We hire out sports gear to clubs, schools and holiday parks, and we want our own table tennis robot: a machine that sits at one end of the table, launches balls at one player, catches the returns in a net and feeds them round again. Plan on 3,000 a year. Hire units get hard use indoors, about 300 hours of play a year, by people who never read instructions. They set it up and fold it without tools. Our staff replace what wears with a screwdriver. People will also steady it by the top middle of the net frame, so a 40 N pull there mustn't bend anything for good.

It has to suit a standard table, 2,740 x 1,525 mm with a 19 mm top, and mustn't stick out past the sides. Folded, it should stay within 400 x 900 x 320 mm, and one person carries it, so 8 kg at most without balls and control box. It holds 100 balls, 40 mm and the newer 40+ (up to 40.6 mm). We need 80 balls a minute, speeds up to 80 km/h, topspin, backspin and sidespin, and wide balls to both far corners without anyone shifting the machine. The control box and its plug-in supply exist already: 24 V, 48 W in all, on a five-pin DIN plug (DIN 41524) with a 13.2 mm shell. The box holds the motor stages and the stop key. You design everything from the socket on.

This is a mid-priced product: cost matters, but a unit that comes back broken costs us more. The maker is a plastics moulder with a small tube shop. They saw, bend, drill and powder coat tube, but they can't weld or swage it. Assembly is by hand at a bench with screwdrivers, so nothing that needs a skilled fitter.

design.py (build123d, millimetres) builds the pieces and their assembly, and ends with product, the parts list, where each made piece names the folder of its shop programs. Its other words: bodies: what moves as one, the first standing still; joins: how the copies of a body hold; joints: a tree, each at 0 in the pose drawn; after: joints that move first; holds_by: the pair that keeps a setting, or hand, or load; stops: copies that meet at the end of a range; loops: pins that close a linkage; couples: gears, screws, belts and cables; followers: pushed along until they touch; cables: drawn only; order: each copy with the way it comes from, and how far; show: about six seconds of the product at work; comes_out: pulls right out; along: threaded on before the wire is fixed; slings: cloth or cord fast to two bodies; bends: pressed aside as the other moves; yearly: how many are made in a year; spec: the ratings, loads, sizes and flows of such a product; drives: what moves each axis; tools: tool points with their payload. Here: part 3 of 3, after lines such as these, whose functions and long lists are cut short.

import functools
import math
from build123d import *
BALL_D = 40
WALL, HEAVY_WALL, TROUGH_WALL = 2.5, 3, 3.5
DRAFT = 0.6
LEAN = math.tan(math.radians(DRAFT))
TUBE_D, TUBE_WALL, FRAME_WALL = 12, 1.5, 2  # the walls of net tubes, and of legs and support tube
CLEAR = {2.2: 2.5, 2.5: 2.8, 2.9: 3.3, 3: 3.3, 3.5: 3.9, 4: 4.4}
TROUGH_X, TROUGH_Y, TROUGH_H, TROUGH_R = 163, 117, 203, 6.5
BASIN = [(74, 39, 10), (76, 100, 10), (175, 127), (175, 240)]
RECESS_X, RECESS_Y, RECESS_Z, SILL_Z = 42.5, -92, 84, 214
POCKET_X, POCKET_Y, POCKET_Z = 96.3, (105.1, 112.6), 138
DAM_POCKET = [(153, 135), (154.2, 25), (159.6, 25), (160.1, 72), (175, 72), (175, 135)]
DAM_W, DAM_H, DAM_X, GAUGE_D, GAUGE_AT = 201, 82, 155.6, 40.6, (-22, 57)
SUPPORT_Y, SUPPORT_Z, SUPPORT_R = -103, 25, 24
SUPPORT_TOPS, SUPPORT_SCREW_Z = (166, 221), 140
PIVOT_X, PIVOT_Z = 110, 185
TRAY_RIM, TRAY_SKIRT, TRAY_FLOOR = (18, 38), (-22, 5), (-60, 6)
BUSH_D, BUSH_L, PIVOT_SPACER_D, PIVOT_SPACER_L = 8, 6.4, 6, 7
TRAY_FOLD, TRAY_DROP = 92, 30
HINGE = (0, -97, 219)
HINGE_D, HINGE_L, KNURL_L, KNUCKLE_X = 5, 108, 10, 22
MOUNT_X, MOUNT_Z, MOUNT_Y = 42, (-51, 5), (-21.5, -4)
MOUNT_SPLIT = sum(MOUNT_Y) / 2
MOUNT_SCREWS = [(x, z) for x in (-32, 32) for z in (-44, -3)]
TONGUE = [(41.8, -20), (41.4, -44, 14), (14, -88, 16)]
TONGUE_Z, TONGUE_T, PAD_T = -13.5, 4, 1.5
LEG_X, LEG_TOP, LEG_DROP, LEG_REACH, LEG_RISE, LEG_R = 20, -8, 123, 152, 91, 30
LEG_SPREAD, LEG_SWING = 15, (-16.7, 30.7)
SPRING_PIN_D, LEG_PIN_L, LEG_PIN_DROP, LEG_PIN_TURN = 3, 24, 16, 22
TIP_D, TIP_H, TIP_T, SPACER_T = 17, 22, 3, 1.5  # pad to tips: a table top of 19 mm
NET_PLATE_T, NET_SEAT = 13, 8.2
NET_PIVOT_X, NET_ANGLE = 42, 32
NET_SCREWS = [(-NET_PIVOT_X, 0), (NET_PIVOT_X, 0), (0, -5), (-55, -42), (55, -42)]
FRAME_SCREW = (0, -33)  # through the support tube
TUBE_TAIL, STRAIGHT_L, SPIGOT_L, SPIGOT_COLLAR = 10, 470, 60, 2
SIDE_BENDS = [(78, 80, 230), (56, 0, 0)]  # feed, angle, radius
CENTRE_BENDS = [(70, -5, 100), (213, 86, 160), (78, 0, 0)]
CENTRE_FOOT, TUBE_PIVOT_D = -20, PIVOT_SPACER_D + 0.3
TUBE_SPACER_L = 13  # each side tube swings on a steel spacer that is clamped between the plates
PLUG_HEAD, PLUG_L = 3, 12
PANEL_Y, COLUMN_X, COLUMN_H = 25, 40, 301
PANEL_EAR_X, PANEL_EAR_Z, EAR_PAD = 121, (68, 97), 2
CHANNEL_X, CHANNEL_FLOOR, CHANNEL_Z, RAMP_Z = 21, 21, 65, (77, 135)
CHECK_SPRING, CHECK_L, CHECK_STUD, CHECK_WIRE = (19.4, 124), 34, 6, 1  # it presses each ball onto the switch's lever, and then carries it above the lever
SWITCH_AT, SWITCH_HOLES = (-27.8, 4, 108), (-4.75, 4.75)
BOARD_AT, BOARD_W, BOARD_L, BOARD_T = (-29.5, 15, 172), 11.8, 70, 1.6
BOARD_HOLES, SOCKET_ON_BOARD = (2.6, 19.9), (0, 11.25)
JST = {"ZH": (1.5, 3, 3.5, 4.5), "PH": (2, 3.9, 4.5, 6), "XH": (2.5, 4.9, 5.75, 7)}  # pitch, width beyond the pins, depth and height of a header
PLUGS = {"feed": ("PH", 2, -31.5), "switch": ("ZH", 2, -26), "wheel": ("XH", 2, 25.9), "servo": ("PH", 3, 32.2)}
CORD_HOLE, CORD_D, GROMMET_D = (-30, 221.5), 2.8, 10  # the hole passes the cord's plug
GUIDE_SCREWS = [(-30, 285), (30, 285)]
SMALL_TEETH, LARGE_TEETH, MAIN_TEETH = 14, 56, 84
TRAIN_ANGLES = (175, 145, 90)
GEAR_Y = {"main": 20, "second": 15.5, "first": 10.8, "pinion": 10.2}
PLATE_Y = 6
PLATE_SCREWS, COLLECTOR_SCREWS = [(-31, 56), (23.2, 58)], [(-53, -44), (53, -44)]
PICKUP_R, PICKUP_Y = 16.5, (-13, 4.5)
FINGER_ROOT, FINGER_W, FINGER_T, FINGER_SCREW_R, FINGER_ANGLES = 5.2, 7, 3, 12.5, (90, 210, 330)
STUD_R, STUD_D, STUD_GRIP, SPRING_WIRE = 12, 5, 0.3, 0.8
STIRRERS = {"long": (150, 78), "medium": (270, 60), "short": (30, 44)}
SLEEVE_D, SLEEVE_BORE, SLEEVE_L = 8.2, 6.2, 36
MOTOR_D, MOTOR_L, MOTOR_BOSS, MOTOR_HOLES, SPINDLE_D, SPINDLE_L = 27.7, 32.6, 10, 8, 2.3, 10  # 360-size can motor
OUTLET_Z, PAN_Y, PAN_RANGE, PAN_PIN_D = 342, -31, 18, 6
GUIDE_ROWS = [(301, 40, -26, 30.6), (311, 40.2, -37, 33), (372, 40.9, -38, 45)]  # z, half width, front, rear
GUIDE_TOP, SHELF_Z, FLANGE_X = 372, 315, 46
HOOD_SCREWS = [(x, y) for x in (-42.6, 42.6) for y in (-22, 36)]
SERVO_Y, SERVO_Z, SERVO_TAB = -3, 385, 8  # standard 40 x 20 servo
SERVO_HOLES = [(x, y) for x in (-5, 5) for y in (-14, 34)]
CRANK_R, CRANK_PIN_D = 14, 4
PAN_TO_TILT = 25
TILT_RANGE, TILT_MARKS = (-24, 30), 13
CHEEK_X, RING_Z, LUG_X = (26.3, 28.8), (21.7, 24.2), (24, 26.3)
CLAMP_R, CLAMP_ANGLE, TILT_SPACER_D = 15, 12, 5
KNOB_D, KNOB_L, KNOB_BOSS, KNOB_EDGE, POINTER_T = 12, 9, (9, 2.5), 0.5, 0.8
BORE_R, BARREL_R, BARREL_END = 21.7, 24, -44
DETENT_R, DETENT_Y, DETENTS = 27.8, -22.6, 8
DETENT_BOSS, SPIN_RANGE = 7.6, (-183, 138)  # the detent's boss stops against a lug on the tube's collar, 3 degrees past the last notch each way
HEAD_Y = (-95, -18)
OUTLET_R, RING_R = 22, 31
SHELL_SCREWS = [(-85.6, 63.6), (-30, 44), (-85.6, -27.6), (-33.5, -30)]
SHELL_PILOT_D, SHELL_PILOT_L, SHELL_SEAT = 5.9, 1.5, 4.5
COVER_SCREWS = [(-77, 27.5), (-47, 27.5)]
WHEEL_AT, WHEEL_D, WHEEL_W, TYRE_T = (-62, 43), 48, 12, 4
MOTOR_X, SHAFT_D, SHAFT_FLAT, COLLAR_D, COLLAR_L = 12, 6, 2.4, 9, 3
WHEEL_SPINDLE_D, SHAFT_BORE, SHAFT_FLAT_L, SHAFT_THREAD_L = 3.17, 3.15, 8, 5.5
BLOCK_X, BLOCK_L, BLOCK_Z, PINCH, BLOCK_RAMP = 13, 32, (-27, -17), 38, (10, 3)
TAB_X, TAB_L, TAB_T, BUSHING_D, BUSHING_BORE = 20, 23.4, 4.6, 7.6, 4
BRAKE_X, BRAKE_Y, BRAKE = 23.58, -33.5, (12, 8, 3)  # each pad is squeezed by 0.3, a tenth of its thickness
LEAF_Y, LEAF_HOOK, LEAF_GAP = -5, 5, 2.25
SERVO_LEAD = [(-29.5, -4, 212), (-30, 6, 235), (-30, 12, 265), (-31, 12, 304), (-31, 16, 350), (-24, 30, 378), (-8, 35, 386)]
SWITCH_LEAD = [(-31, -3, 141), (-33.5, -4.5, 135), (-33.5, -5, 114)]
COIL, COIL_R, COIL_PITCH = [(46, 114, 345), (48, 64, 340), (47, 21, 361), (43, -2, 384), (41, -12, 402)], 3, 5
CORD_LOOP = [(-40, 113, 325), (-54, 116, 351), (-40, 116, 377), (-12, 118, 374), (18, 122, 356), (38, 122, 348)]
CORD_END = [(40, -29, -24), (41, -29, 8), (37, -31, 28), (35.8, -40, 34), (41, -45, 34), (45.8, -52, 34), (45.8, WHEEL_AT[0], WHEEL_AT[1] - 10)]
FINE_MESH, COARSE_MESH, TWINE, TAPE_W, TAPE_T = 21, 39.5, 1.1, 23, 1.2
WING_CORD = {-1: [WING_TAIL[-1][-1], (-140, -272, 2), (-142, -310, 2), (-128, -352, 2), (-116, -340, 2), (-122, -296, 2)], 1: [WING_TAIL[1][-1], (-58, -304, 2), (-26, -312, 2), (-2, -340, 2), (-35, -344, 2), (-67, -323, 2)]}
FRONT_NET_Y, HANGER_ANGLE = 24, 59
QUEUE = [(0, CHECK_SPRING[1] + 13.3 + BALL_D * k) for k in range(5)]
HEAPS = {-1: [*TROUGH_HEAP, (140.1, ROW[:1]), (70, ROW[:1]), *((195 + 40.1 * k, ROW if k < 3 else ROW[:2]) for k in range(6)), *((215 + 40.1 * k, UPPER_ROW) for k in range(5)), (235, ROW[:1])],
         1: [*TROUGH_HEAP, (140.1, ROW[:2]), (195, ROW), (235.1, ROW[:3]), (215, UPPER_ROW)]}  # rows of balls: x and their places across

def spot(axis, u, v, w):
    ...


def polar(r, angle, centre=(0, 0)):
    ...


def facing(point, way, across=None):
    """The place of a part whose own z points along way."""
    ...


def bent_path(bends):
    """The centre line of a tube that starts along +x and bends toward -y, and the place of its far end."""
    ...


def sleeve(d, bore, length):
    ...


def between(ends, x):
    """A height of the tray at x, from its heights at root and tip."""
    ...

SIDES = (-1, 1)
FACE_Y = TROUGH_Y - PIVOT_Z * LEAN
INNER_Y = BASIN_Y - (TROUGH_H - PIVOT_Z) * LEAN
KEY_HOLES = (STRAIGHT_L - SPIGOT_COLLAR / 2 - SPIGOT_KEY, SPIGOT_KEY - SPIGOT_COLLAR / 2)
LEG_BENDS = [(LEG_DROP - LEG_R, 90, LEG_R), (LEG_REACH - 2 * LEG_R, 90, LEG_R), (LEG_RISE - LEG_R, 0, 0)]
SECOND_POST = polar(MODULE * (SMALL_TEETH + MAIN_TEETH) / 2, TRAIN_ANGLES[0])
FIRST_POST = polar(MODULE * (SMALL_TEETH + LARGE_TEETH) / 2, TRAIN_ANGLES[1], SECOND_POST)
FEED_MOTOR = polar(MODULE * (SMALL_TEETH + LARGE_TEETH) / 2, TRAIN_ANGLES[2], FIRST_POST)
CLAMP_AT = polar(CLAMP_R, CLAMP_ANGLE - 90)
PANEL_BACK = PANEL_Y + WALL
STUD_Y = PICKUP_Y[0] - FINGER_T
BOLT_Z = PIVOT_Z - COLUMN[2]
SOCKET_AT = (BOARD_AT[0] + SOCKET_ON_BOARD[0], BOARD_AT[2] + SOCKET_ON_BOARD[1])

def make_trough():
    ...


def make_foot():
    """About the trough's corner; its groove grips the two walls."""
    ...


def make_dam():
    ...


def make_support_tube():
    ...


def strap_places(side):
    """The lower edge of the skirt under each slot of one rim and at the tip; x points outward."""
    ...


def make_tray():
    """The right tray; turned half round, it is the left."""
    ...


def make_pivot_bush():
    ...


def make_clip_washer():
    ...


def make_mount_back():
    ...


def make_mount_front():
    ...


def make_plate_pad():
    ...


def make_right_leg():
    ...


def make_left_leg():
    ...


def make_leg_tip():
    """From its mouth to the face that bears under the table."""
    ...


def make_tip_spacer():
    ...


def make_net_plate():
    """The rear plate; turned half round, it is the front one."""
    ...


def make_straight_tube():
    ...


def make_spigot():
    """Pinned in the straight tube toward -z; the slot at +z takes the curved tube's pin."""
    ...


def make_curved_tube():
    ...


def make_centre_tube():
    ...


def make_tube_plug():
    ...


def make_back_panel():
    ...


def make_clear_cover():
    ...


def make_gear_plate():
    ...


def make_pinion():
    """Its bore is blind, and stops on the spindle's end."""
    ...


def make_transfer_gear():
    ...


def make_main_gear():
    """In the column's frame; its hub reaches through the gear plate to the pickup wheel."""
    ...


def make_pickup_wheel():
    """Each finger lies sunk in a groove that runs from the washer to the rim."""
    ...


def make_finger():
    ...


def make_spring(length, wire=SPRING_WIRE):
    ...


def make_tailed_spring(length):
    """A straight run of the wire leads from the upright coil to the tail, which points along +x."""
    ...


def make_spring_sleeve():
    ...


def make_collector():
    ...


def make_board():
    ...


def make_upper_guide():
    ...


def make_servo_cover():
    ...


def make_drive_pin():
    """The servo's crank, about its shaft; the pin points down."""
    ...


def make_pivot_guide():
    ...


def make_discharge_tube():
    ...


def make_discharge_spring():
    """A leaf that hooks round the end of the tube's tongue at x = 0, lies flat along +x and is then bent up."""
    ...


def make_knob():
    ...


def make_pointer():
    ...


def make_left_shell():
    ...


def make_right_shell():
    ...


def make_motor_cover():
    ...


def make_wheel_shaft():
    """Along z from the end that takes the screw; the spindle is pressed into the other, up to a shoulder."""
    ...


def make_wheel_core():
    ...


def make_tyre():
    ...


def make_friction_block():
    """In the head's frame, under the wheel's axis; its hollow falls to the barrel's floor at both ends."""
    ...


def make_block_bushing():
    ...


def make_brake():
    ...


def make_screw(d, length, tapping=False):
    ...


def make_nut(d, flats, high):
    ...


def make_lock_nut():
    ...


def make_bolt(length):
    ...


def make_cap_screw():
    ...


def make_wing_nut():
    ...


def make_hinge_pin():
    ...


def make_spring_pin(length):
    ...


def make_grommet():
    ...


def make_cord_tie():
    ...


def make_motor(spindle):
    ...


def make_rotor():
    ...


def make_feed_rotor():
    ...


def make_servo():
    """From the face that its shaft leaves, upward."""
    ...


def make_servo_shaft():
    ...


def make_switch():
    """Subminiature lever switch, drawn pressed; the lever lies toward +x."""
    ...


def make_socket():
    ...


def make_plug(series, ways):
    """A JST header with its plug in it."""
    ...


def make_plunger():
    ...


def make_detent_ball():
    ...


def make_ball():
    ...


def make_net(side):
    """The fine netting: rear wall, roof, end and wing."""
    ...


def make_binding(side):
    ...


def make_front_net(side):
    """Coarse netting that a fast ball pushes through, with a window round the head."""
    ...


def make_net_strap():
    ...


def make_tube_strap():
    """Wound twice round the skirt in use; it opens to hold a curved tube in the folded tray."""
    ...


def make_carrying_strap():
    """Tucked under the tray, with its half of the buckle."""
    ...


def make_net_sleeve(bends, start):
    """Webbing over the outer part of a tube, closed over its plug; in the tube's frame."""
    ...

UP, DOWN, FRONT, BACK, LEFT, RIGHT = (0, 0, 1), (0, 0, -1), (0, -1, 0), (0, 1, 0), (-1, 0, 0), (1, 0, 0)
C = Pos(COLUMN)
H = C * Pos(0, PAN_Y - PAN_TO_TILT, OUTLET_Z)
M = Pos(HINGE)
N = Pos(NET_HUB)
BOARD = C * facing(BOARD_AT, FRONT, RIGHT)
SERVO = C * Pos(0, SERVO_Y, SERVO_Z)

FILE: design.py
CRANK = SERVO * Pos(0, 0, -14)
FEED_FACE = C * facing(spot("y", *FEED_MOTOR, PLATE_Y), BACK, RIGHT)
WHEEL_FACE = H * facing(spot("x", *WHEEL_AT, MOTOR_X), LEFT, BACK)
WHEEL = H * facing(spot("x", *WHEEL_AT, 0), RIGHT, BACK)
CLAMP = H * facing(spot("x", *CLAMP_AT, CHEEK_X[1]), RIGHT, (0, *CLAMP_AT))
CENTRE_TUBE = N * facing((0, 0, CENTRE_FOOT), LEFT, UP)
TRAY = {s: Pos(s * PIVOT_X, 0, PIVOT_Z) * Rot(0, 0, 90 - 90 * s) for s in SIDES}
LEG = {s: M * Pos(s * LEG_X, MOUNT_SPLIT, LEG_TOP) * Rot(0, 0, s * LEG_SPREAD) * facing((0, 0, 0), RIGHT, DOWN) for s in SIDES}
SIDE_TUBE = {s: N * Pos(s * NET_PIVOT_X, 0, 0) * Rot(0, s * (90 - NET_ANGLE) - 90, 0) for s in SIDES}
HANGER = {s: SIDE_TUBE[s] * Pos(STRAIGHT_L, 0, 0) * bent_path([(SIDE_BENDS[0][0], HANGER_ANGLE, SIDE_BENDS[0][2])])[1] for s in SIDES}
LEG_END = {s: LEG[s] * bent_path(LEG_BENDS)[1] for s in SIDES}
TUBE_END = [SIDE_TUBE[s] * Pos(STRAIGHT_L, 0, 0) * bent_path(SIDE_BENDS)[1] for s in SIDES] + [CENTRE_TUBE * bent_path(CENTRE_BENDS)[1]]


def at(place, *point):
    """A point of a place, in the product's frame."""
    return [round(v, 3) for v in (place * Pos(*point or (0, 0, 0))).position]


def way(place, *direction):
    return [round(a - b, 3) for a, b in zip(at(place, *direction), at(place))]


def on_column(x, z, y, toward=FRONT):
    return C * facing((x, y, z), toward, RIGHT)


def on_head(y, z, x, toward=RIGHT):
    return H * facing((x, y, z), toward, BACK)


def meshing(phase, driver, angle):
    """The turn of a small gear that meshes with a larger one."""
    return angle + 180 - (0.5 - (angle - phase) * driver / 360) * 360 / SMALL_TEETH


def heap():
    """Balls in the trough and the trays; each lies on the floor or on those before it."""
    placed = []
    for side, rows in HEAPS.items():
        for x, across in rows:
            in_trough = BASIN[1][1] + (x - BASIN[1][0]) * (BASIN[2][1] - BASIN[1][1]) / (BASIN[2][0] - BASIN[1][0]) + 20.75
            for y in across:
                floor = between(TRAY_FLOOR, x - PIVOT_X) + PIVOT_Z + 20.15 + 0.5 * (abs(y) > 50) if x > TROUGH_X else in_trough
                gaps = [((side * x - u) ** 2 + (y - v) ** 2, w) for u, v, w in placed]
                placed.append((side * x, y, max([floor, *(w + math.sqrt(BALL_D**2 - d) + 0.02 for d, w in gaps if d < BALL_D**2)])))
    return placed


SECOND_PHASE = meshing(0, MAIN_TEETH, TRAIN_ANGLES[0])
FIRST_PHASE = meshing(SECOND_PHASE, LARGE_TEETH, TRAIN_ANGLES[1])
PINION_PHASE = meshing(FIRST_PHASE, LARGE_TEETH, TRAIN_ANGLES[2])
HEAP = heap()

if __name__ == "__main__":
    foot, dam, tray, bush, washer, net_plate = make_foot(), make_dam(), make_tray(), make_pivot_bush(), make_clip_washer(), make_net_plate()
    tip, spacer, leg_pin, straight, spigot, curved, plug = make_leg_tip(), make_tip_spacer(), make_spring_pin(LEG_PIN_L), make_straight_tube(), make_spigot(), make_curved_tube(), make_tube_plug()
    gear, finger, spring_sleeve, brake, ball, cord_tie = make_transfer_gear(), make_finger(), make_spring_sleeve(), make_brake(), make_ball(), make_cord_tie()
    net_sleeve, net_strap, carrying_strap, tube_strap = make_net_sleeve(SIDE_BENDS, 0.32), make_net_strap(), make_carrying_strap(), make_tube_strap()
    m4x20, m4x22, m3x8, m3x5, m25x5 = make_screw(4, 20), make_screw(4, 22), make_screw(3, 8), make_screw(3, 5), make_screw(2.5, 5)
    st22, st22_long, st29, st29_long, st35 = (make_screw(*size, True) for size in ((2.2, 6.5), (2.2, 13), (2.9, 9.5), (2.9, 13), (3.5, 16)))
    lock_nut, tube_pin, tilt_spacer, pivot_spacer = make_lock_nut(), make_spring_pin(TUBE_D), sleeve(TILT_SPACER_D, 3.2, CHEEK_X[1] - LUG_X[1]), sleeve(PIVOT_SPACER_D, CLEAR[4], PIVOT_SPACER_L)
    nut4, thin_nut, nut3, wing_nut, long_bolt = make_nut(4, 7, 3.2), make_nut(4, 7, 2.2), make_nut(3, 5.5, 2.4), make_wing_nut(), make_bolt(30)
    stud = {name: on_column(*polar(STUD_R, angle), STUD_Y) for name, (angle, _) in STIRRERS.items()}
    finger_place = [C * facing((0, PICKUP_Y[0], 0), FRONT, spot("y", *polar(1, a), 0)) for a in FINGER_ANGLES]
    geared = lambda post, level, phase: C * Pos(spot("y", *post, GEAR_Y[level])) * Rot(0, -phase, 0)
    plugged = lambda series, ways, place: BOARD * Pos(0, place, BOARD_T) * make_plug(series, ways)
    assembly = Compound(children=[
        Location() * make_trough(),  # Trough-1
        *[Pos(s * TROUGH_X, t * TROUGH_Y) * Rot(0, 0, a) * foot for s, t, a in ((1, 1, 0), (-1, 1, 90), (-1, -1, 180), (1, -1, 270))],  # Foot
        *[facing((s * DAM_X + WALL / 2 + s * WALL / 2, 0, DAM_POCKET[1][1]), LEFT, FRONT) * dam for s in SIDES],  # Ball dam
        facing((0, SUPPORT_Y, SUPPORT_TOPS[0]), LEFT, DOWN) * make_support_tube(),  # Support tube-1
        facing((0, SUPPORT_Y - TUBE_D / 2, SUPPORT_SCREW_Z), FRONT) * make_screw(4, 28),  # Support screw-1
        facing((0, RECESS_Y + WALL + (241 - SUPPORT_SCREW_Z + 4) * LEAN, SUPPORT_SCREW_Z), BACK) * lock_nut,  # Support nut-1
        *[TRAY[s] * tray for s in SIDES],  # Tray
        *[facing((s * PIVOT_X, t * (sum(POCKET_Y) - BUSH_L) / 2, PIVOT_Z), (0, t, 0)) * bush for s in SIDES for t in SIDES],  # Pivot bush
        *[facing((s * PIVOT_X, t * (sum(POCKET_Y) - PIVOT_SPACER_L) / 2, PIVOT_Z), (0, t, 0)) * pivot_spacer for s in SIDES for t in SIDES],  # Pivot spacer
        *[facing((s * PIVOT_X, -FACE_Y - 0.03, PIVOT_Z), FRONT) * m4x20 for s in SIDES],  # Pivot screw
        *[facing((s * PIVOT_X, 0.03 - INNER_Y, PIVOT_Z), BACK) * lock_nut for s in SIDES],  # Pivot nut
        *[facing((s * PIVOT_X, FACE_Y + 0.03, PIVOT_Z), BACK) * long_bolt for s in SIDES],  # Body bolt
        *[on_column(s * PIVOT_X, BOLT_Z, PANEL_BACK, BACK) * thin_nut for s in SIDES],  # Bolt nut
        *[on_column(s * PIVOT_X, BOLT_Z, PANEL_Y - EAR_PAD) * washer for s in SIDES],  # Clip washer
        *[on_column(s * PIVOT_X, BOLT_Z, PANEL_Y - EAR_PAD - 2) * wing_nut for s in SIDES],  # Wing nut
        M * make_mount_back(),  # Mount back plate-1
        M * make_mount_front(),  # Mount front plate-1
        M * Pos(0, TONGUE[0][1], TONGUE_Z) * Rot(-DRAFT, 0, 0) * Pos(0, -TONGUE[0][1], -PAD_T) * make_plate_pad(),  # Plate pad-1
        *[M * facing((x, MOUNT_Y[0], z), FRONT) * st35 for x, z in MOUNT_SCREWS],  # Mount screw
        M * facing((-HINGE_L / 2, 0, 0), RIGHT) * make_hinge_pin(),  # Hinge pin-1
        LEG[-1] * make_left_leg(),  # Left leg-1
        LEG[1] * make_right_leg(),  # Right leg-1
        *[LEG[s] * Pos(LEG_PIN_DROP, 0, 0) * Rot(s * LEG_PIN_TURN, 0, 0) * Pos(0, 0, -LEG_PIN_L / 2) * leg_pin for s in SIDES],  # Leg pin
        *[LEG_END[s] * Pos(0, 0, k * SPACER_T) * spacer for s in SIDES for k in range(2)],  # Tip spacer
        *[LEG_END[s] * Pos(0, 0, 2 * SPACER_T + TIP_T - TIP_H) * tip for s in SIDES],  # Leg tip
        *[N * Rot(0, 0, a) * net_plate for a in (0, 180)],  # Net plate
        *[N * facing((x, NET_SEAT, z), BACK) * m4x22 for x, z in NET_SCREWS],  # Net plate screw
        *[N * facing((x, -NET_SEAT, z), FRONT) * lock_nut for x, z in NET_SCREWS],  # Net plate nut
        N * facing(spot("y", *FRAME_SCREW, NET_SEAT), BACK) * make_cap_screw(),  # Frame screw-1
        N * facing(spot("y", *FRAME_SCREW, -NET_SEAT), FRONT, RIGHT) * nut4,  # Frame nut-1
        CENTRE_TUBE * make_centre_tube(),  # Centre tube-1
        *[SIDE_TUBE[s] * straight for s in SIDES],  # Straight tube
        *[N * facing((x, -TUBE_SPACER_L / 2, z), BACK) * sleeve(PIVOT_SPACER_D, CLEAR[4], TUBE_SPACER_L) for x, z in NET_SCREWS[:2]],  # Tube spacer
        *[SIDE_TUBE[s] * facing((STRAIGHT_L - SPIGOT_COLLAR / 2, 0, 0), RIGHT, UP) * spigot for s in SIDES],  # Spigot
        *[SIDE_TUBE[s] * facing((x, -TUBE_D / 2, 0), BACK) * tube_pin for s in SIDES for x in (KEY_HOLES[0], STRAIGHT_L + KEY_HOLES[1])],  # Tube pin
        *[SIDE_TUBE[s] * Pos(STRAIGHT_L, 0, 0) * curved for s in SIDES],  # Curved tube
        *[end * plug for end in TUBE_END],  # Tube plug
        *[SIDE_TUBE[s] * Pos(STRAIGHT_L, 0, 0) * net_sleeve for s in SIDES],  # Side sleeve
        CENTRE_TUBE * make_net_sleeve(CENTRE_BENDS, 0.62),  # Centre sleeve-1
        *[end * Pos(0, 0, PLUG_HEAD + TAPE_T) * st35 for end in TUBE_END],  # Net screw
        *[TRAY[s] * place * net_strap for s in SIDES for place in strap_places(s)],  # Net strap
        *[TRAY[s] * strap_places(-s)[-1] * carrying_strap for s in SIDES],  # Carrying strap
        *[TRAY[s] * strap_places(-s)[2] * tube_strap for s in SIDES],  # Tube strap
        Location() * make_net(-1),  # Left net-1
        Location() * make_net(1),  # Right net-1
        Location() * make_binding(-1),  # Left binding-1
        Location() * make_binding(1),  # Right binding-1
        Location() * make_front_net(-1),  # Left front net-1
        Location() * make_front_net(1),  # Right front net-1
        C * make_back_panel(),  # Back panel-1
        C * make_clear_cover(),  # Clear cover-1
        C * make_gear_plate(),  # Gear plate-1
        *[on_column(*p, PLATE_Y) * st29 for p in PLATE_SCREWS],  # Gear plate screw
        C * make_collector(),  # Collector-1
        *[on_column(*p, PLATE_Y - 2.42) * st29_long for p in COLLECTOR_SCREWS],  # Collector screw
        FEED_FACE * make_motor(SPINDLE_D),  # Feed motor-1
        FEED_FACE * make_feed_rotor(),  # Feed rotor-1
        *[FEED_FACE * Pos(s * MOTOR_HOLES, 0, WALL) * m25x5 for s in SIDES],  # Feed motor screw
        geared(FEED_MOTOR, "pinion", PINION_PHASE) * make_pinion(),  # Pinion-1
        geared(FIRST_POST, "first", FIRST_PHASE) * gear,  # Transfer gear-1
        geared(SECOND_POST, "second", SECOND_PHASE) * gear,  # Transfer gear-2
        C * make_main_gear(),  # Main gear-1
        C * make_pickup_wheel(),  # Pickup wheel-1
        on_column(0, 0, PICKUP_Y[0] - 0.3) * sleeve(9, 3.2, 0.8),  # Pickup washer-1
        on_column(0, 0, PICKUP_Y[0] - 1.1) * st29,  # Pickup screw-1
        *[place * finger for place in finger_place],  # Pickup finger
        *[place * Pos(FINGER_SCREW_R, 0, FINGER_T) * make_screw(2.2, 9.5, True) for place in finger_place],  # Finger screw
        stud["long"] * make_spring(STIRRERS["long"][1]),  # Long spring-1
        stud["medium"] * Rot(0, 0, STIRRERS["medium"][0]) * make_tailed_spring(STIRRERS["medium"][1]),  # Medium spring-1
        stud["short"] * make_spring(STIRRERS["short"][1]),  # Short spring-1
        *[stud[name] * Pos(0, 0, STIRRERS[name][1] - SLEEVE_L - 3) * spring_sleeve for name in ("long", "short")],  # Spring sleeve
        on_column(*CHECK_SPRING, CHANNEL_FLOOR) * make_spring(CHECK_L, CHECK_WIRE),  # Check spring-1
        on_column(SWITCH_AT[0], SWITCH_AT[2], SWITCH_AT[1]) * make_switch(),  # Ball switch-1
        *[on_column(SWITCH_AT[0] - 2.5, SWITCH_AT[2] + z, SWITCH_AT[1] - 6.4) * st22_long for z in SWITCH_HOLES],  # Switch screw
        BOARD * make_board(),  # Junction board-1
        *[BOARD * Pos(0, v, BOARD_T) * st22 for v in BOARD_HOLES],  # Board screw
        on_column(*SOCKET_AT, BOARD_AT[1], BACK) * make_socket(),  # Robot socket-1
        plugged(*PLUGS["feed"]),  # Feed plug-1
        plugged(*PLUGS["switch"]),  # Switch plug-1
        plugged(*PLUGS["wheel"]),  # Wheel plug-1
        plugged(*PLUGS["servo"]),  # Servo plug-1
        on_column(*CORD_HOLE, PANEL_BACK) * make_grommet(),  # Cord grommet-1
        C * facing(spot("y", *CORD_HOLE, PANEL_Y - 1.3), FRONT, UP) * cord_tie,  # Cord tie-1
        H * facing(Vector(CORD_END[3]) * 0.25 + Vector(CORD_END[4]) * 0.75, Vector(CORD_END[4]) - Vector(CORD_END[3]), UP) * cord_tie,  # Cord tie-2
        C * make_upper_guide(),  # Upper guide-1
        *[on_column(*p, GUIDE_ROWS[0][3] - 0.16, BACK) * st29_long for p in GUIDE_SCREWS],  # Guide screw
        C * make_servo_cover(),  # Servo cover-1
        *[C * Pos(*p, GUIDE_TOP + WALL) * st29 for p in HOOD_SCREWS],  # Servo cover screw
        SERVO * make_servo(),  # Servo-1
        SERVO * make_servo_shaft(),  # Servo shaft-1
        *[SERVO * facing((*p, SERVO_TAB), DOWN) * st29 for p in SERVO_HOLES],  # Servo screw
        CRANK * make_drive_pin(),  # Drive pin-1
        CRANK * facing((0, 0, 7.5), DOWN) * make_screw(3, 6),  # Drive pin screw-1
        H * make_pivot_guide(),  # Pivot guide-1
        H * make_discharge_tube(),  # Discharge tube-1
        *[on_head(0, 0, s * CHEEK_X[1] + POINTER_T * (s > 0), (s, 0, 0)) * m3x8 for s in SIDES],  # Tilt screw
        *[on_head(0, 0, s * LUG_X[1], (s, 0, 0)) * tilt_spacer for s in SIDES],  # Tilt spacer
        *[on_head(0, 0, s * (LUG_X[0] + 0.04), (-s, 0, 0)) * nut3 for s in SIDES],  # Tilt nut
        on_head(*CLAMP_AT, LUG_X[0], LEFT) * make_bolt(12),  # Clamp bolt-1
        CLAMP * make_pointer(),  # Pointer-1
        CLAMP * Pos(0, 0, POINTER_T) * make_knob(),  # Tilt knob-1
        H * facing((0, LEAF_Y, BORE_R), DOWN, FRONT) * make_discharge_spring(),  # Discharge spring-1
        H * make_left_shell(),  # Left shell-1
        H * make_right_shell(),  # Right shell-1
        *[on_head(*p, SHELL_SEAT) * st29_long for p in SHELL_SCREWS],  # Shell screw
        H * make_motor_cover(),  # Motor cover-1
        *[on_head(*p, 27, LEFT) * st29_long for p in COVER_SCREWS],  # Motor cover screw
        WHEEL_FACE * make_motor(WHEEL_SPINDLE_D),  # Wheel motor-1

        WHEEL_FACE * make_rotor(),  # Wheel rotor-1
        *[WHEEL_FACE * Pos(s * MOTOR_HOLES, 0, WALL) * m25x5 for s in SIDES],  # Wheel motor screw
        WHEEL * Pos(0, 0, -WHEEL_W / 2) * make_wheel_shaft(),  # Wheel shaft-1
        WHEEL * make_wheel_core(),  # Wheel core-1
        WHEEL * make_tyre(),  # Tyre-1
        on_head(*WHEEL_AT, -WHEEL_W / 2, LEFT) * sleeve(9, 3.2, 0.8),  # Wheel washer-1
        on_head(*WHEEL_AT, -WHEEL_W / 2 - 0.8, LEFT) * m3x5,  # Wheel screw-1
        H * Pos(0, WHEEL_AT[0], 0) * make_friction_block(),  # Friction block-1
        on_head(WHEEL_AT[0], BLOCK_Z[0] - BUSHING_D / 2 + 0.1, -BLOCK_X) * make_block_bushing(),  # Block bushing-1
        *[on_head(BRAKE_Y, 0, s * BRAKE_X, (s, 0, 0)) * brake for s in SIDES],  # Tube brake
        on_head(DETENT_Y, 0, -DETENT_R - 0.2) * make_plunger(),  # Detent-1
        H * Pos(-DETENT_R - 0.91, DETENT_Y, 0) * make_detent_ball(),  # Detent ball-1
        *[C * Pos(0, *p) * ball for p in QUEUE],  # Queued ball
        *[H * Pos(0, y, BALL_D / 2 - BORE_R + 0.1) * ball for y in (16.8, -30.8)],  # Waiting ball
        H * Pos(0, HEAD_Y[0] + 1, BALL_D / 2 - OUTLET_R + 0.02) * ball,  # Served ball-1
        *[Pos(p) * ball for p in HEAP],  # Ball
    ])


def copies(name, *numbers):
    return [f"{name}-{k}" for k in (numbers if len(numbers) > 1 else range(1, numbers[0] + 1))]


def made(name, material, finish="#1c1b1b plastic", **more):
    return {name: {"folder": name.lower().replace(" ", "_"), "material": material, "finish": finish, **more}}


def bought(what, *names, **more):
    return {name: {"bought": what, **more} for name in names}


def put(names, source=None, travel=40, **more):
    return {"put": [names] if isinstance(names, str) else names, **({"from": source, "travel": travel} if source else {}), **more}


def thread(d, pitch, start, end):
    return {"male": False, "d": d, "pitch": pitch, "from": start, "to": end}


def hinge(name, on, place, axis, moves=None, **more):
    return {"name": name, "type": "hinge", "on": on, "moves": moves or name, "at": place, "axis": axis, **more}


def cable(d, finish, *points):
    return {"d": d, "finish": finish, "through": [list(p) for p in points]}


def fixed(*points):
    return [("frame", at(C, *p)) for p in points]


def core(k, *points):
    """One core of a flat lead, k places beside its middle."""
    return fixed(*((x + k, y - 0.9 * k, z) for x, y, z in points))


def coil():
    """Four points a turn along the coiled part of the head's cord."""
    spine = Edge.make_spline([Vector(p) for p in COIL])
    count = 4 * round(spine.length / COIL_PITCH)
    points, across = [], Vector(UP)
    for k in range(count + 1):
        frame = Plane(spine.position_at(k / count), x_dir=across, z_dir=spine.tangent_at(k / count))
        across = frame.x_dir
        points.append(("frame", at(frame.location, *polar(COIL_R, 90 * k), 0)))
    return points


def plug_top(name, across=0):
    series, _, place = PLUGS[name]
    return (BOARD_AT[0] + across, BOARD_AT[1] - BOARD_T - JST[series][-1] - 2, BOARD_AT[2] + place)


HAND = {-1: "left", 1: "right"}
NO = {-1: 1, 1: 2}
STEEL, RUBBER, TUBE, RED = "mild steel S235", "black rubber", "black paint", "#c0281e plastic"
NET = "sewn recycling net of knotted nylon with taped edges"
FEED_DRIVE = "brushed DC motor, 360 size, 24 V 5 W, 6500 rpm, knurled spindle"
WHEEL_DRIVE = "brushed DC motor, 360 size, 24 V 20 W, 24000 rpm, hardened 3.17 spindle in ball bearings"
MOTOR_THREADS = [thread(2.5, 0.45, [s * MOTOR_HOLES, 0, 0], [s * MOTOR_HOLES, 0, -4]) for s in SIDES]
ON_TRAY = {s: [f"Ball-{k + 1}" for k, p in enumerate(HEAP) if s * p[0] > TROUGH_X] for s in SIDES}
STRAPS = {s: copies("Net strap", 2 * len(strap_places(s)))[NO[s] // 2 * len(strap_places(s)):][:len(strap_places(s))] for s in SIDES}
TUBE_PINS = {s: copies("Tube pin", 2 * NO[s] - 1, 2 * NO[s]) for s in SIDES}
NETS = {s: [f"{HAND[s].title()} {part}-1" for part in ("net", "binding", "front net")] for s in SIDES}

product = {
    "name": "Table tennis robot with recycling net",
    "yearly": 3000,
    "pieces": {
        **{k: v for name in ("Trough", "Tray", "Ball dam", "Net plate", "Back panel", "Gear plate", "Collector", "Pickup wheel", "Upper guide", "Servo cover", "Pivot guide", "Discharge tube", "Left shell", "Right shell", "Motor cover") for k, v in made(name, "ABS").items()},
        **made("Mount back plate", "PA6-GF30"), **made("Mount front plate", "PA6-GF30"), **made("Wheel core", "PA6-GF30"), **made("Clip washer", "PA6-GF30"),
        **made("Pickup finger", "PA6"), **made("Tube plug", "PA6"), **made("Pivot bush", "acetal (POM)"), **made("Drive pin", "acetal (POM)", "white plastic"),
        **made("Pinion", "acetal (POM)", "white plastic"), **made("Transfer gear", "PA6", "white plastic"), **made("Main gear", "acetal (POM)", "white plastic"),
        **made("Clear cover", "PC", "clear"),
        **{k: v for name in ("Foot", "Plate pad", "Leg tip", "Tip spacer", "Tyre", "Friction block", "Block bushing", "Tube brake", "Spring sleeve") for k, v in made(name, "rubber NR", RUBBER).items()},
        **{k: v for name in ("Support tube", "Left leg", "Right leg", "Centre tube", "Straight tube", "Curved tube") for k, v in made(name, STEEL, TUBE).items()},
        **made("Spigot", "free-cutting steel 11SMnPb30", "blackened steel"), **made("Pointer", "stainless steel 304", "stainless steel"),
        **{k: v for name in ("Long spring", "Medium spring", "Short spring", "Check spring") for k, v in made(name, "stainless steel 304", "stainless steel", flexible=True).items()},
        **made("Discharge spring", "stainless spring steel 301", "stainless steel", flexible=True),
        **made("Tilt knob", "brass C360", "brass", threads=[thread(4, 0.7, [0, 0, 0], [0, 0, KNOB_L])]),
        **made("Wheel shaft", "brass C360", "brass", threads=[thread(3, 0.5, [0, 0, 0], [0, 0, SHAFT_THREAD_L])]),
        **made("Junction board", "FR4", "green plastic"),
        **bought("ISO7045 M4x28", "Support screw", finish="blackened steel"), **bought("ISO7045 M4x22", "Net plate screw"), **bought("ISO7045 M4x20", "Pivot screw"), **bought("ISO4762 M4x20", "Frame screw"),
        **bought("ISO7045 M3x8", "Tilt screw"), **bought("ISO7045 M3x6", "Drive pin screw"), **bought("ISO7045 M3x5", "Wheel screw"), **bought("ISO7045 M2.5x5", "Feed motor screw", "Wheel motor screw"),
        **bought("ISO4017 M4x30", "Body bolt"), **bought("ISO4017 M4x12", "Clamp bolt"), **bought("DIN315 M4", "Wing nut"),
        **bought("ISO4032 M4", "Frame nut"), **bought("ISO10511 M4", "Support nut", "Pivot nut", "Net plate nut"), **bought("ISO4035 M4", "Bolt nut"), **bought("ISO4032 M3", "Tilt nut"),
        **bought("TAPPING 3.5x16", "Mount screw", "Net screw"), **bought("TAPPING 2.9x13", "Collector screw", "Guide screw", "Shell screw", "Motor cover screw"),
        **bought("TAPPING 2.9x9.5", "Gear plate screw", "Servo cover screw", "Servo screw"),
        **bought("left-hand pan-head screw for plastics 2.9 x 9.5", "Pickup screw", material=STEEL, finish="zinc steel", threads=[{**thread(2.9, -1.1, [0, 0, 0], [0, 0, -9.5]), "male": True}]),
        **bought("TAPPING 2.2x13", "Switch screw"), **bought("TAPPING 2.2x9.5", "Finger screw"), **bought("TAPPING 2.2x6.5", "Board screw"),
        **bought("slotted spring pin ISO 8752 3 x 24", "Leg pin", material="spring steel", finish="blackened steel"),
        **bought("slotted spring pin ISO 8752 3 x 12", "Tube pin", material="spring steel", finish="blackened steel"),
        **bought("hardened steel hinge pin 5 x 108, knurled at one end", "Hinge pin", material="alloy steel 42CrMo4", finish="zinc steel"),
        **bought("plain steel spacer for M4, 6 x 7", "Pivot spacer", material=STEEL, finish="zinc steel"),
        **bought("plain steel spacer for M4, 6 x 13", "Tube spacer", material=STEEL, finish="zinc steel"),
        **bought("plain steel spacer for M3, 5 x 2.5", "Tilt spacer", material=STEEL, finish="zinc steel"),
        **bought("slit rubber grommet, bore 3, for a hole of 10 in a wall of 2.5", "Cord grommet", material="rubber NR", finish=RUBBER),
        **bought("cable tie 2.5 mm, as the cord's strain relief", "Cord tie", material="PA6", finish="black plastic"),
        **bought("large washer ISO 7093 M3", "Pickup washer", "Wheel washer", material=STEEL, finish="zinc steel"),
        **bought(FEED_DRIVE, "Feed motor", material=STEEL, finish="zinc steel", grams=55, threads=MOTOR_THREADS),
        **bought(FEED_DRIVE, "Feed rotor", material="steel C45", finish="steel", grams=1.4),
        **bought(WHEEL_DRIVE, "Wheel motor", material=STEEL, finish="zinc steel", grams=55, threads=MOTOR_THREADS),
        **bought(WHEEL_DRIVE, "Wheel rotor", material="hardened shaft steel", finish="steel", grams=2.7),
        **bought("standard servo 40 x 20, 5 V, 0.35 N m", "Servo", material="ABS", finish="black plastic", grams=38),
        **bought("standard servo 40 x 20, 5 V, 0.35 N m", "Servo shaft", material="brass C360", finish="brass", grams=2, threads=[thread(3, 0.5, [0, 0, -4.5], [0, 0, 1.5])]),
        **bought("subminiature lever microswitch 30 V 1 A", "Ball switch", material="PBT-GF30", finish="black plastic", grams=2),
        **bought("DIN 41524 five-pin board socket 34 V 3 A", "Robot socket", material="PBT-GF30", finish="black plastic", grams=4),
        **{k: v for name, (series, ways, _) in PLUGS.items() for k, v in bought(f"JST {series} connector, {ways} ways, polarised", f"{name.title()} plug", material="PA6", finish="white plastic", grams=0.4).items()},
        **bought("ball spring plunger 4 x 5, 6 N", "Detent", "Detent ball", material="stainless steel 304", finish="stainless steel"),
        **bought(NET, "Left net", "Right net", material="fabric", finish="#847a4e fabric", grams=45),
        **bought(NET, "Left front net", "Right front net", material="fabric", finish="#1a1615 fabric", grams=65),
        **bought(NET, "Left binding", "Right binding", material="fabric", finish="#241b1a fabric", grams=100),
        **bought(NET, "Side sleeve", "Centre sleeve", material="fabric", finish="#241b1a fabric", grams=12), **bought(NET, "Net strap", material="fabric", finish="#151313 fabric", grams=2),
        **bought("nylon webbing strap 16 mm with side-release buckle", "Carrying strap", material="fabric", finish="#151313 fabric", grams=8),
        **bought("nylon webbing strap 16 x 200 mm with hook-and-loop ends", "Tube strap", material="fabric", finish="#151313 fabric", grams=3, flexible=True),
        **bought("table tennis ball 40+", "Ball", "Queued ball", "Waiting ball", "Served ball", material="ABS", finish="#f7a11c plastic", grams=2.7, prop=True),
    },
    "bodies": {
        "frame": [],
        **{f"{HAND[s]} pivot": copies("Pivot bush", 2 * NO[s] - 1, 2 * NO[s]) for s in SIDES},
        **{f"{HAND[s]} tray": [f"Tray-{NO[s]}", f"Carrying strap-{NO[s]}", f"Tube strap-{NO[s]}", *STRAPS[s], *ON_TRAY[s]] for s in SIDES},
        **{f"{HAND[s]} tube": [f"Straight tube-{NO[s]}", f"Spigot-{NO[s]}", TUBE_PINS[s][0]] for s in SIDES},
        **{f"{HAND[s]} bow": [f"{name}-{NO[s]}" for name in ("Curved tube", "Tube plug", "Side sleeve", "Net screw")] + TUBE_PINS[s][1:] for s in SIDES},
        "mount": ["Mount back plate-1", "Mount front plate-1", "Plate pad-1", *copies("Mount screw", 4)],
        **{f"{HAND[s]} leg": [f"{HAND[s].title()} leg-1", f"Leg pin-{NO[s]}", f"Leg tip-{NO[s]}", *copies("Tip spacer", 2 * NO[s] - 1, 2 * NO[s])] for s in SIDES},
        "pickup": ["Main gear-1", "Pickup wheel-1", *copies("Pickup finger", 3), *copies("Finger screw", 3), "Long spring-1", "Medium spring-1", "Short spring-1", *copies("Spring sleeve", 2)],
        "second gear": ["Transfer gear-2"],
        "first gear": ["Transfer gear-1"],
        "feed rotor": ["Feed rotor-1", "Pinion-1"],
        "crank": ["Servo shaft-1", "Drive pin-1", "Drive pin screw-1"],
        "pivot guide": ["Pivot guide-1", "Waiting ball-1"],
        "discharge tube": ["Discharge tube-1", *copies("Tilt screw", 2), *copies("Tilt spacer", 2), *copies("Tilt nut", 2), "Clamp bolt-1", "Pointer-1", "Tilt knob-1", "Discharge spring-1", "Waiting ball-2"],
        "head": ["Left shell-1", "Right shell-1", *copies("Shell screw", 4), "Motor cover-1", *copies("Motor cover screw", 2), "Wheel motor-1", *copies("Wheel motor screw", 2), "Friction block-1", "Block bushing-1", *copies("Tube brake", 2), "Detent-1", "Cord tie-2", "Served ball-1"],
        "detent": ["Detent ball-1"],
        "wheel": ["Wheel rotor-1", "Wheel shaft-1", "Wheel core-1", "Tyre-1", "Wheel washer-1", "Wheel screw-1"],
    },
    "joins": [
        *([foot_copy, "Trough-1", "glue"] for foot_copy in copies("Foot", 4)),
        *([dam_copy, "Trough-1", "rests"] for dam_copy in copies("Ball dam", 2)),
        ["Hinge pin-1", "Trough-1", "press"], ["Plate pad-1", "Mount front plate-1", "glue"],
        *([f"{name}-{NO[s]}", f"{HAND[s].title()} leg-1", "press"] for s in SIDES for name in ("Leg pin", "Leg tip")),
        *([TUBE_PINS[s][0], f"Spigot-{NO[s]}", "press"] for s in SIDES),
        *([pin, f"{name}-{NO[s]}", "press"] for s in SIDES for pin, name in zip(TUBE_PINS[s], ("Straight tube", "Curved tube"))),
        *([strap, f"Tray-{NO[s]}", "tie"] for s in SIDES for strap in (*STRAPS[s], f"Carrying strap-{NO[s]}", f"Tube strap-{NO[s]}")),
        *([net, other, "sew"] for s in SIDES for net in NETS[s] for other in (f"Side sleeve-{NO[s]}", STRAPS[s][-1 if "front" in net else -2])),
        *([NETS[s][1], other, "sew"] for s in SIDES for other in ("Centre sleeve-1", NETS[s][0])),
        *([f"Tube plug-{k}", tube, "press"] for k, tube in enumerate(("Curved tube-1", "Curved tube-2", "Centre tube-1"), 1)),
        ["Clear cover-1", "Back panel-1", "snap"], ["Cord grommet-1", "Back panel-1", "snap"], ["Check spring-1", "Back panel-1", "press"], ["Pinion-1", "Feed rotor-1", "press"],
        *([f"{name} spring-1", "Pickup wheel-1", "press"] for name in ("Long", "Medium", "Short")),
        ["Spring sleeve-1", "Long spring-1", "press"], ["Spring sleeve-2", "Short spring-1", "press"],
        *([f"{name}-1", "Junction board-1", "solder"] for name in ("Robot socket", "Feed plug", "Switch plug", "Wheel plug", "Servo plug")),
        ["Drive pin-1", "Servo shaft-1", "press"],
        ["Discharge spring-1", "Discharge tube-1", "glue"], ["Detent-1", "Left shell-1", "press"],
        ["Wheel shaft-1", "Wheel rotor-1", "press"], ["Tyre-1", "Wheel core-1", "overmould"],
    ],
    "joints": [
        hinge("feed", "frame", at(C), FRONT, "pickup"),
        hinge("second gear", "frame", at(C, spot("y", *SECOND_POST, GEAR_Y["second"])), FRONT),
        hinge("first gear", "frame", at(C, spot("y", *FIRST_POST, GEAR_Y["first"])), FRONT),
        hinge("feed rotor", "frame", at(FEED_FACE), FRONT),
        hinge("pan", "frame", at(H, 0, PAN_TO_TILT, 0), UP, "pivot guide", range=[-PAN_RANGE, PAN_RANGE]),
        hinge("crank", "frame", at(SERVO), UP),
        hinge("tilt", "pivot guide", at(H), LEFT, "discharge tube", range=TILT_RANGE, holds_by=["Pointer-1", "Pivot guide-1"]),
        # The head's weight turns it with 0.06 N m at most; the sprung detent holds 0.2 N m in each notch, and the brakes hold between them.
        # A lug on the tube's collar ends the head's turn before the coiled cord is strained; all eight notches lie between its ends
        hinge("spin", "discharge tube", at(H, 0, DETENT_Y, 0), FRONT, "head", range=SPIN_RANGE, holds_by=["Tube brake-1", "Discharge tube-1"]),
        {"name": "detent", "type": "slide", "on": "head", "moves": "detent", "at": at(H, -DETENT_R, DETENT_Y, 0), "axis": LEFT, "range": [0, 0.8]},
        hinge("wheel", "head", at(WHEEL), LEFT),
        *(hinge(f"{HAND[s]} tube", "frame", at(SIDE_TUBE[s]), (0, -s, 0), range=[0, 90 - NET_ANGLE]) for s in SIDES),
        # The curved tubes slip onto their spigots, and are pulled off and strapped into the trays before folding
        *({"name": f"{HAND[s]} bow", "type": "slide", "on": f"{HAND[s]} tube", "moves": f"{HAND[s]} bow", "at": at(SIDE_TUBE[s], STRAIGHT_L, 0, 0), "axis": way(SIDE_TUBE[s], 1, 0, 0),
           "range": [0, SPIGOT_L / 2], "comes_out": True} for s in SIDES),
        # A tray turns and slides on its bushes in one slot: open, its flanges butt on the trough; upright, its weight drops it into the lock.
        *(hinge(f"{HAND[s]} tray", "frame", at(TRAY[s]), (0, -s, 0), f"{HAND[s]} pivot", range=[0, TRAY_FOLD], after={f"{HAND[s]} tube": 90 - NET_ANGLE}) for s in SIDES),
        *({"name": f"{HAND[s]} lock", "type": "slide", "on": f"{HAND[s]} pivot", "moves": f"{HAND[s]} tray", "at": at(TRAY[s]), "axis": (-s, 0, 0), "range": [0, TRAY_DROP], "holds_by": [f"Tray-{NO[s]}", "Trough-1"],
           "after": {f"{HAND[s]} tube": 90 - NET_ANGLE, f"{HAND[s]} tray": TRAY_FOLD}} for s in SIDES),
        hinge("mount", "frame", HINGE, LEFT, range=[0, 180]),
        *(hinge(f"{HAND[s]} leg", "mount", at(LEG[s]), (0, 0, s), range=LEG_SWING) for s in SIDES),
    ],
    "stops": [
        *({"joint": "tilt", "at": end, "between": ["Clamp bolt-1", "Pivot guide-1"]} for end in TILT_RANGE),
        *({"joint": "spin", "at": end, "between": ["Left shell-1", "Discharge tube-1"]} for end in SPIN_RANGE),
        *({"joint": "mount", "at": end, "between": ["Mount back plate-1", "Trough-1"]} for end in (0, 180)),
        *({"joint": f"{HAND[s]} tray", "at": end, "between": [f"Tray-{NO[s]}", "Trough-1"]} for s in SIDES for end in (0, TRAY_FOLD)),
        *({"joint": f"{HAND[s]} lock", "at": end, "between": [f"Tray-{NO[s]}", f"Pivot bush-{2 * NO[s]}"]} for s in SIDES for end in (0, TRAY_DROP)),
        *({"joint": f"{HAND[s]} tube", "at": end, "between": [f"Straight tube-{NO[s]}", "Net plate-1"]} for s in SIDES for end in (0, 90 - NET_ANGLE)),
    ],
    "loops": [{"between": ["pivot guide", "crank"], "type": "slot", "at": at(CRANK, 0, CRANK_R, -3.5), "axis": UP, "along": BACK}],
    "couples": [
        {"follows": "second gear", "drive": "feed", "ratio": -MAIN_TEETH / SMALL_TEETH, "between": ["Transfer gear-2", "Main gear-1"]},
        {"follows": "first gear", "drive": "second gear", "ratio": -LARGE_TEETH / SMALL_TEETH, "between": ["Transfer gear-1", "Transfer gear-2"]},
        {"follows": "feed rotor", "drive": "first gear", "ratio": -LARGE_TEETH / SMALL_TEETH, "between": ["Pinion-1", "Transfer gear-1"]},
    ],
    "followers": [{"joint": "detent", "between": ["Detent ball-1", "Discharge tube-1"], "toward": -1}],
    "bends": [[NETS[s][2], piece] for s in SIDES for piece in (f"{HAND[s].title()} leg-1", f"Leg tip-{NO[s]}")],
    "slings": [[net, f"{HAND[s]} bow", f"{HAND[s]} tray"] for s in SIDES for net in NETS[s]],
    # Three fingers at 57 rpm lift 171 balls a minute. The wheel's rim runs at up to 60 m/s, and a ball leaves at half of that, less its slip.
    "drives": [
        {"joint": "feed", "by": ["Feed motor-1", "Feed rotor-1"], "rated": 0.4, "peak": 0.9, "speed": 342},
        {"joint": "pan", "by": ["Servo-1", "Servo shaft-1"], "rated": 0.3, "peak": 0.9, "speed": 120},
        {"joint": "wheel", "by": ["Wheel motor-1", "Wheel rotor-1"], "rated": 0.005, "peak": 0.009, "speed": 144000},
    ],
    "tools": [{"on": "Right shell-1", "at": at(H, 0, HEAD_Y[0], 0), "payload_kg": 0.003}],
    # One rail: 24 V, 2 A, from the plug-in supply through the control box to the DIN socket (1 plus, 2 ground, 3 feed return, 4 wheel return, 5 data).
    # The supply is insulated, fused and limits its own current; no mains reaches the robot.
    # The box holds both motor stages (low side, PWM, with current limits) and the stop key, which opens them.
    # Feed motor, 0.2 A, cut off at 0.4 A in a jam: feed plug, black lead. Wheel motor, 0.85 A, limited to 1.25 A as it starts: wheel plug, coiled cord.
    # On the junction board a regulator gives 5 V, 1 A for chip and servo, and draws 0.25 A. Servo: servo plug, three-wire lead, pulses from the chip.
    # With 0.08 A for the box, that is 1.4 A in play and 1.98 A with every drive at its limit. The box's lead reaches the socket through a mesh of the rear net.
    # Ball switch: switch plug, red pair, from its common terminal (lowest) and its normally open one (middle) to an input of the chip. The last two cables are the wings' elastic loops.
    "cables": [
        *(cable(1.1, colour, *fixed(plug_top("servo", 2 * k)), *core(k, *SERVO_LEAD), *fixed((1.3 * k, SERVO_Y + 30, SERVO_Z + 3))) for k, colour in ((-1, "black plastic"), (0, RED), (1, "white plastic"))),
        *(cable(1.1, RED, *fixed(plug_top("switch", 0.75 * s)), *core(0.6 * s, *SWITCH_LEAD), *fixed((SWITCH_AT[0] - 7, SWITCH_AT[1] - 3.2, SWITCH_AT[2] - 4 - 4 * s))) for s in SIDES),
        cable(2.5, RUBBER, *fixed(plug_top("feed"), (-27, -6, 132), (-27, -10, 112), (-28, -16, 88), (-33, -28, 66), (-42, -33, 54), (FEED_MOTOR[0], PLATE_Y - MOTOR_L - 2, FEED_MOTOR[1] + 10))),
        cable(CORD_D, RUBBER, *fixed(plug_top("wheel"), (-29.5, -5, 204), (-30, 4, 215), *(spot("y", *CORD_HOLE, y) for y in (PANEL_Y - 8, PANEL_Y - 3, PANEL_BACK + 1, PANEL_BACK + 6))),
              *(("frame", p) for p in CORD_LOOP), *coil(), *(("head", at(H, *p)) for p in CORD_END)),
        *(cable(2.5, "#b3121e fabric", *(("frame", (s * x, y, z)) for x, y, z in (*WING_CORD[s], WING_CORD[s][0]))) for s in SIDES),
    ],
    "order": [
        put("Trough-1"), put(copies("Foot", 4), DOWN, 10), put("Support tube-1", DOWN, 220), put("Support screw-1", FRONT), put("Support nut-1", BACK, 10),
        *({"group": f"{HAND[s]} leg", "steps": [put(f"{HAND[s].title()} leg-1"), put(f"Leg pin-{NO[s]}", way(LEG[s] * Rot(s * LEG_PIN_TURN, 0, 0), 0, 0, 1), 25),
            put(f"Tip spacer-{2 * NO[s] - 1}", UP), put(f"Tip spacer-{2 * NO[s]}", UP), put(f"Leg tip-{NO[s]}", UP)]} for s in SIDES),
        {"group": "mount", "steps": [put("Mount back plate-1"), put("@left leg", FRONT), put("@right leg", FRONT), put("Mount front plate-1", path=[[0, -10, 0], [0, 0, 80]]), put(copies("Mount screw", 4), FRONT, 20), put("Plate pad-1", DOWN, 10)]},
        put("@mount", FRONT, 60), put("Hinge pin-1", RIGHT, 115),
        *({"group": f"{HAND[s]} tray", "steps": [put(f"Tray-{NO[s]}"), put(f"Pivot bush-{2 * NO[s] - 1}", FRONT, 10), put(f"Pivot bush-{2 * NO[s]}", BACK, 10),
            put(f"Pivot spacer-{2 * NO[s] - 1}", FRONT, 10), put(f"Pivot spacer-{2 * NO[s]}", BACK, 10)]} for s in SIDES),
        put(copies("Ball dam", 2), UP, 190), put("@left tray", LEFT, 80), put("@right tray", RIGHT, 80),
        put(copies("Pivot screw", 2), FRONT), put(copies("Pivot nut", 2), BACK, 10), put(copies("Body bolt", 2), BACK), put(copies("Bolt nut", 2), FRONT, 25),
        {"group": "feed motor", "steps": [put(["Feed motor-1", "Feed rotor-1"]), put("Gear plate-1", BACK), put(copies("Feed motor screw", 2), BACK), put("Pinion-1", BACK)]},
        {"group": "pickup", "steps": [put("Pickup wheel-1"), put(copies("Pickup finger", 3), FRONT), put(copies("Finger screw", 3), FRONT), put(["Long spring-1", "Medium spring-1", "Short spring-1"], FRONT), put(copies("Spring sleeve", 2), FRONT, 50)]},
        {"group": "board", "steps": [put("Junction board-1"), put("Robot socket-1", BACK), put(["Feed plug-1", "Switch plug-1", "Wheel plug-1", "Servo plug-1"], FRONT)]},
        {"group": "servo", "steps": [put(["Servo-1", "Servo shaft-1"]), put("Servo cover-1", UP, 60), put(copies("Servo screw", 4), DOWN), put("Drive pin-1", DOWN), put("Drive pin screw-1", DOWN)]},
        {"group": "wheel motor", "steps": [put(["Wheel motor-1", "Wheel rotor-1"]), put("Wheel shaft-1", LEFT)]},
        {"group": "wheel", "steps": [put("Wheel core-1"), put("Tyre-1", LEFT)]},
        {"group": "right shell", "steps": [put("Right shell-1"), put("@wheel motor", RIGHT, 50), put(copies("Wheel motor screw", 2), LEFT), put("Cord tie-2", in_place="tied"), put("Motor cover-1", RIGHT), put(copies("Motor cover screw", 2), LEFT),
            put("@wheel", LEFT), put("Wheel washer-1", LEFT), put("Wheel screw-1", LEFT), put("Tube brake-2", LEFT)]},
        {"group": "left shell", "steps": [put("Left shell-1"), put(["Detent-1", "Detent ball-1"], RIGHT), put("Tube brake-1", RIGHT), put("Block bushing-1", RIGHT), put("Friction block-1", RIGHT)]},
        {"group": "head", "steps": [put("Discharge tube-1"), put("Discharge spring-1", BACK, 45), put("Pivot guide-1", BACK), put("Clamp bolt-1", LEFT, 20), put("Tilt spacer-1", LEFT), put("Tilt spacer-2", RIGHT), put("Pointer-1", RIGHT), put("Tilt screw-1", LEFT), put("Tilt screw-2", RIGHT),
            put("Tilt nut-1", RIGHT, 8), put("Tilt nut-2", LEFT, 8), put("Tilt knob-1", RIGHT), put("Waiting ball-2", BACK, 90), put("Waiting ball-1", BACK, 50), put("@left shell", LEFT, 60), put("@right shell", RIGHT, 60), put(copies("Shell screw", 4), RIGHT, 50)]},
        {"group": "body", "steps": [put("Back panel-1"), put("Main gear-1", FRONT, 50), put("Transfer gear-2", FRONT), put("Transfer gear-1", FRONT), put("@feed motor", FRONT, 50), put(copies("Gear plate screw", 2), FRONT),
            put("Collector-1", FRONT, 50), put(copies("Collector screw", 2), FRONT, 20), put("@pickup", FRONT, 30), put("Pickup washer-1", FRONT, 90), put("Pickup screw-1", FRONT, 90),
            put("Check spring-1", FRONT), put("Ball switch-1", FRONT), put(copies("Switch screw", 2), FRONT), put("@board", FRONT), put(copies("Board screw", 2), FRONT),
            put("Cord grommet-1", BACK, 10), put("Cord tie-1", in_place="tied"),
            *(put(name, FRONT, 50) for name in copies("Queued ball", 5)), put("Upper guide-1", UP, 60), put(copies("Guide screw", 2), BACK),
            put("Clear cover-1", FRONT, 60), put("@head", UP, 70), put("@servo", UP), put(copies("Servo cover screw", 4), UP, 70)]},
        put("@body", UP, 200), put(copies("Clip washer", 2), FRONT, 20), put(copies("Wing nut", 2), FRONT, 20),
        *({"group": f"{HAND[s]} straight tube", "steps": [put(f"Straight tube-{NO[s]}"), put(f"Spigot-{NO[s]}", way(SIDE_TUBE[s], 1, 0, 0), 50), put(TUBE_PINS[s][0], BACK, 15)]} for s in SIDES),
        {"group": "net frame", "steps": [put("Net plate-1"), put("@left straight tube", FRONT), put("@right straight tube", FRONT), put(copies("Tube spacer", 2), FRONT), put("Centre tube-1", FRONT), put("Net plate-2", FRONT),
            put(copies("Net plate screw", 5), BACK), put(copies("Net plate nut", 5), FRONT)]},
        put("@net frame", UP, 60), put("Frame screw-1", BACK), put("Frame nut-1", path=[[0, -12, 0], [60, 0, 0], [0, 0, 60]]),
        *({"group": f"{HAND[s]} curved tube", "steps": [put(f"Curved tube-{NO[s]}"), put(TUBE_PINS[s][1], BACK, 15), put(f"Tube plug-{NO[s]}", way(TUBE_END[NO[s] - 1], 0, 0, 1))]} for s in SIDES),
        *(put(f"@{HAND[s]} curved tube", way(SIDE_TUBE[s], 1, 0, 0), 50) for s in SIDES), put("Tube plug-3", way(TUBE_END[2], 0, 0, 1)),
        *(put(name, UP, 80) for name in copies("Ball", len(HEAP))), put("Served ball-1", FRONT),
        put([*copies("Carrying strap", 2), *copies("Tube strap", 2)], in_place="tied"), put([*STRAPS[-1], *STRAPS[1], *copies("Side sleeve", 2), "Centre sleeve-1", *NETS[-1], *NETS[1]], in_place="tied"),
        *(put(f"Net screw-{k + 1}", way(end, 0, 0, 1)) for k, end in enumerate(TUBE_END)),
    ],
    "show": [
        {"move": {"tilt": 12}, "seconds": 0.8},
        {"move": {"pan": 16, "feed": 240, "wheel": 2880}, "seconds": 1.2, "steady": True},
        {"move": {"pan": -16, "feed": 600, "wheel": 7200}, "seconds": 1.8, "steady": True},
        {"move": {"pan": 0, "tilt": 0, "spin": -90}, "seconds": 1},
        {"move": {"pan": 10, "feed": 840, "wheel": 10080}, "seconds": 1.2, "steady": True},
    ],
    "spec": {"size": [1510, None, None], "grams": 7100, "volts": 24, "watts": 48},
}
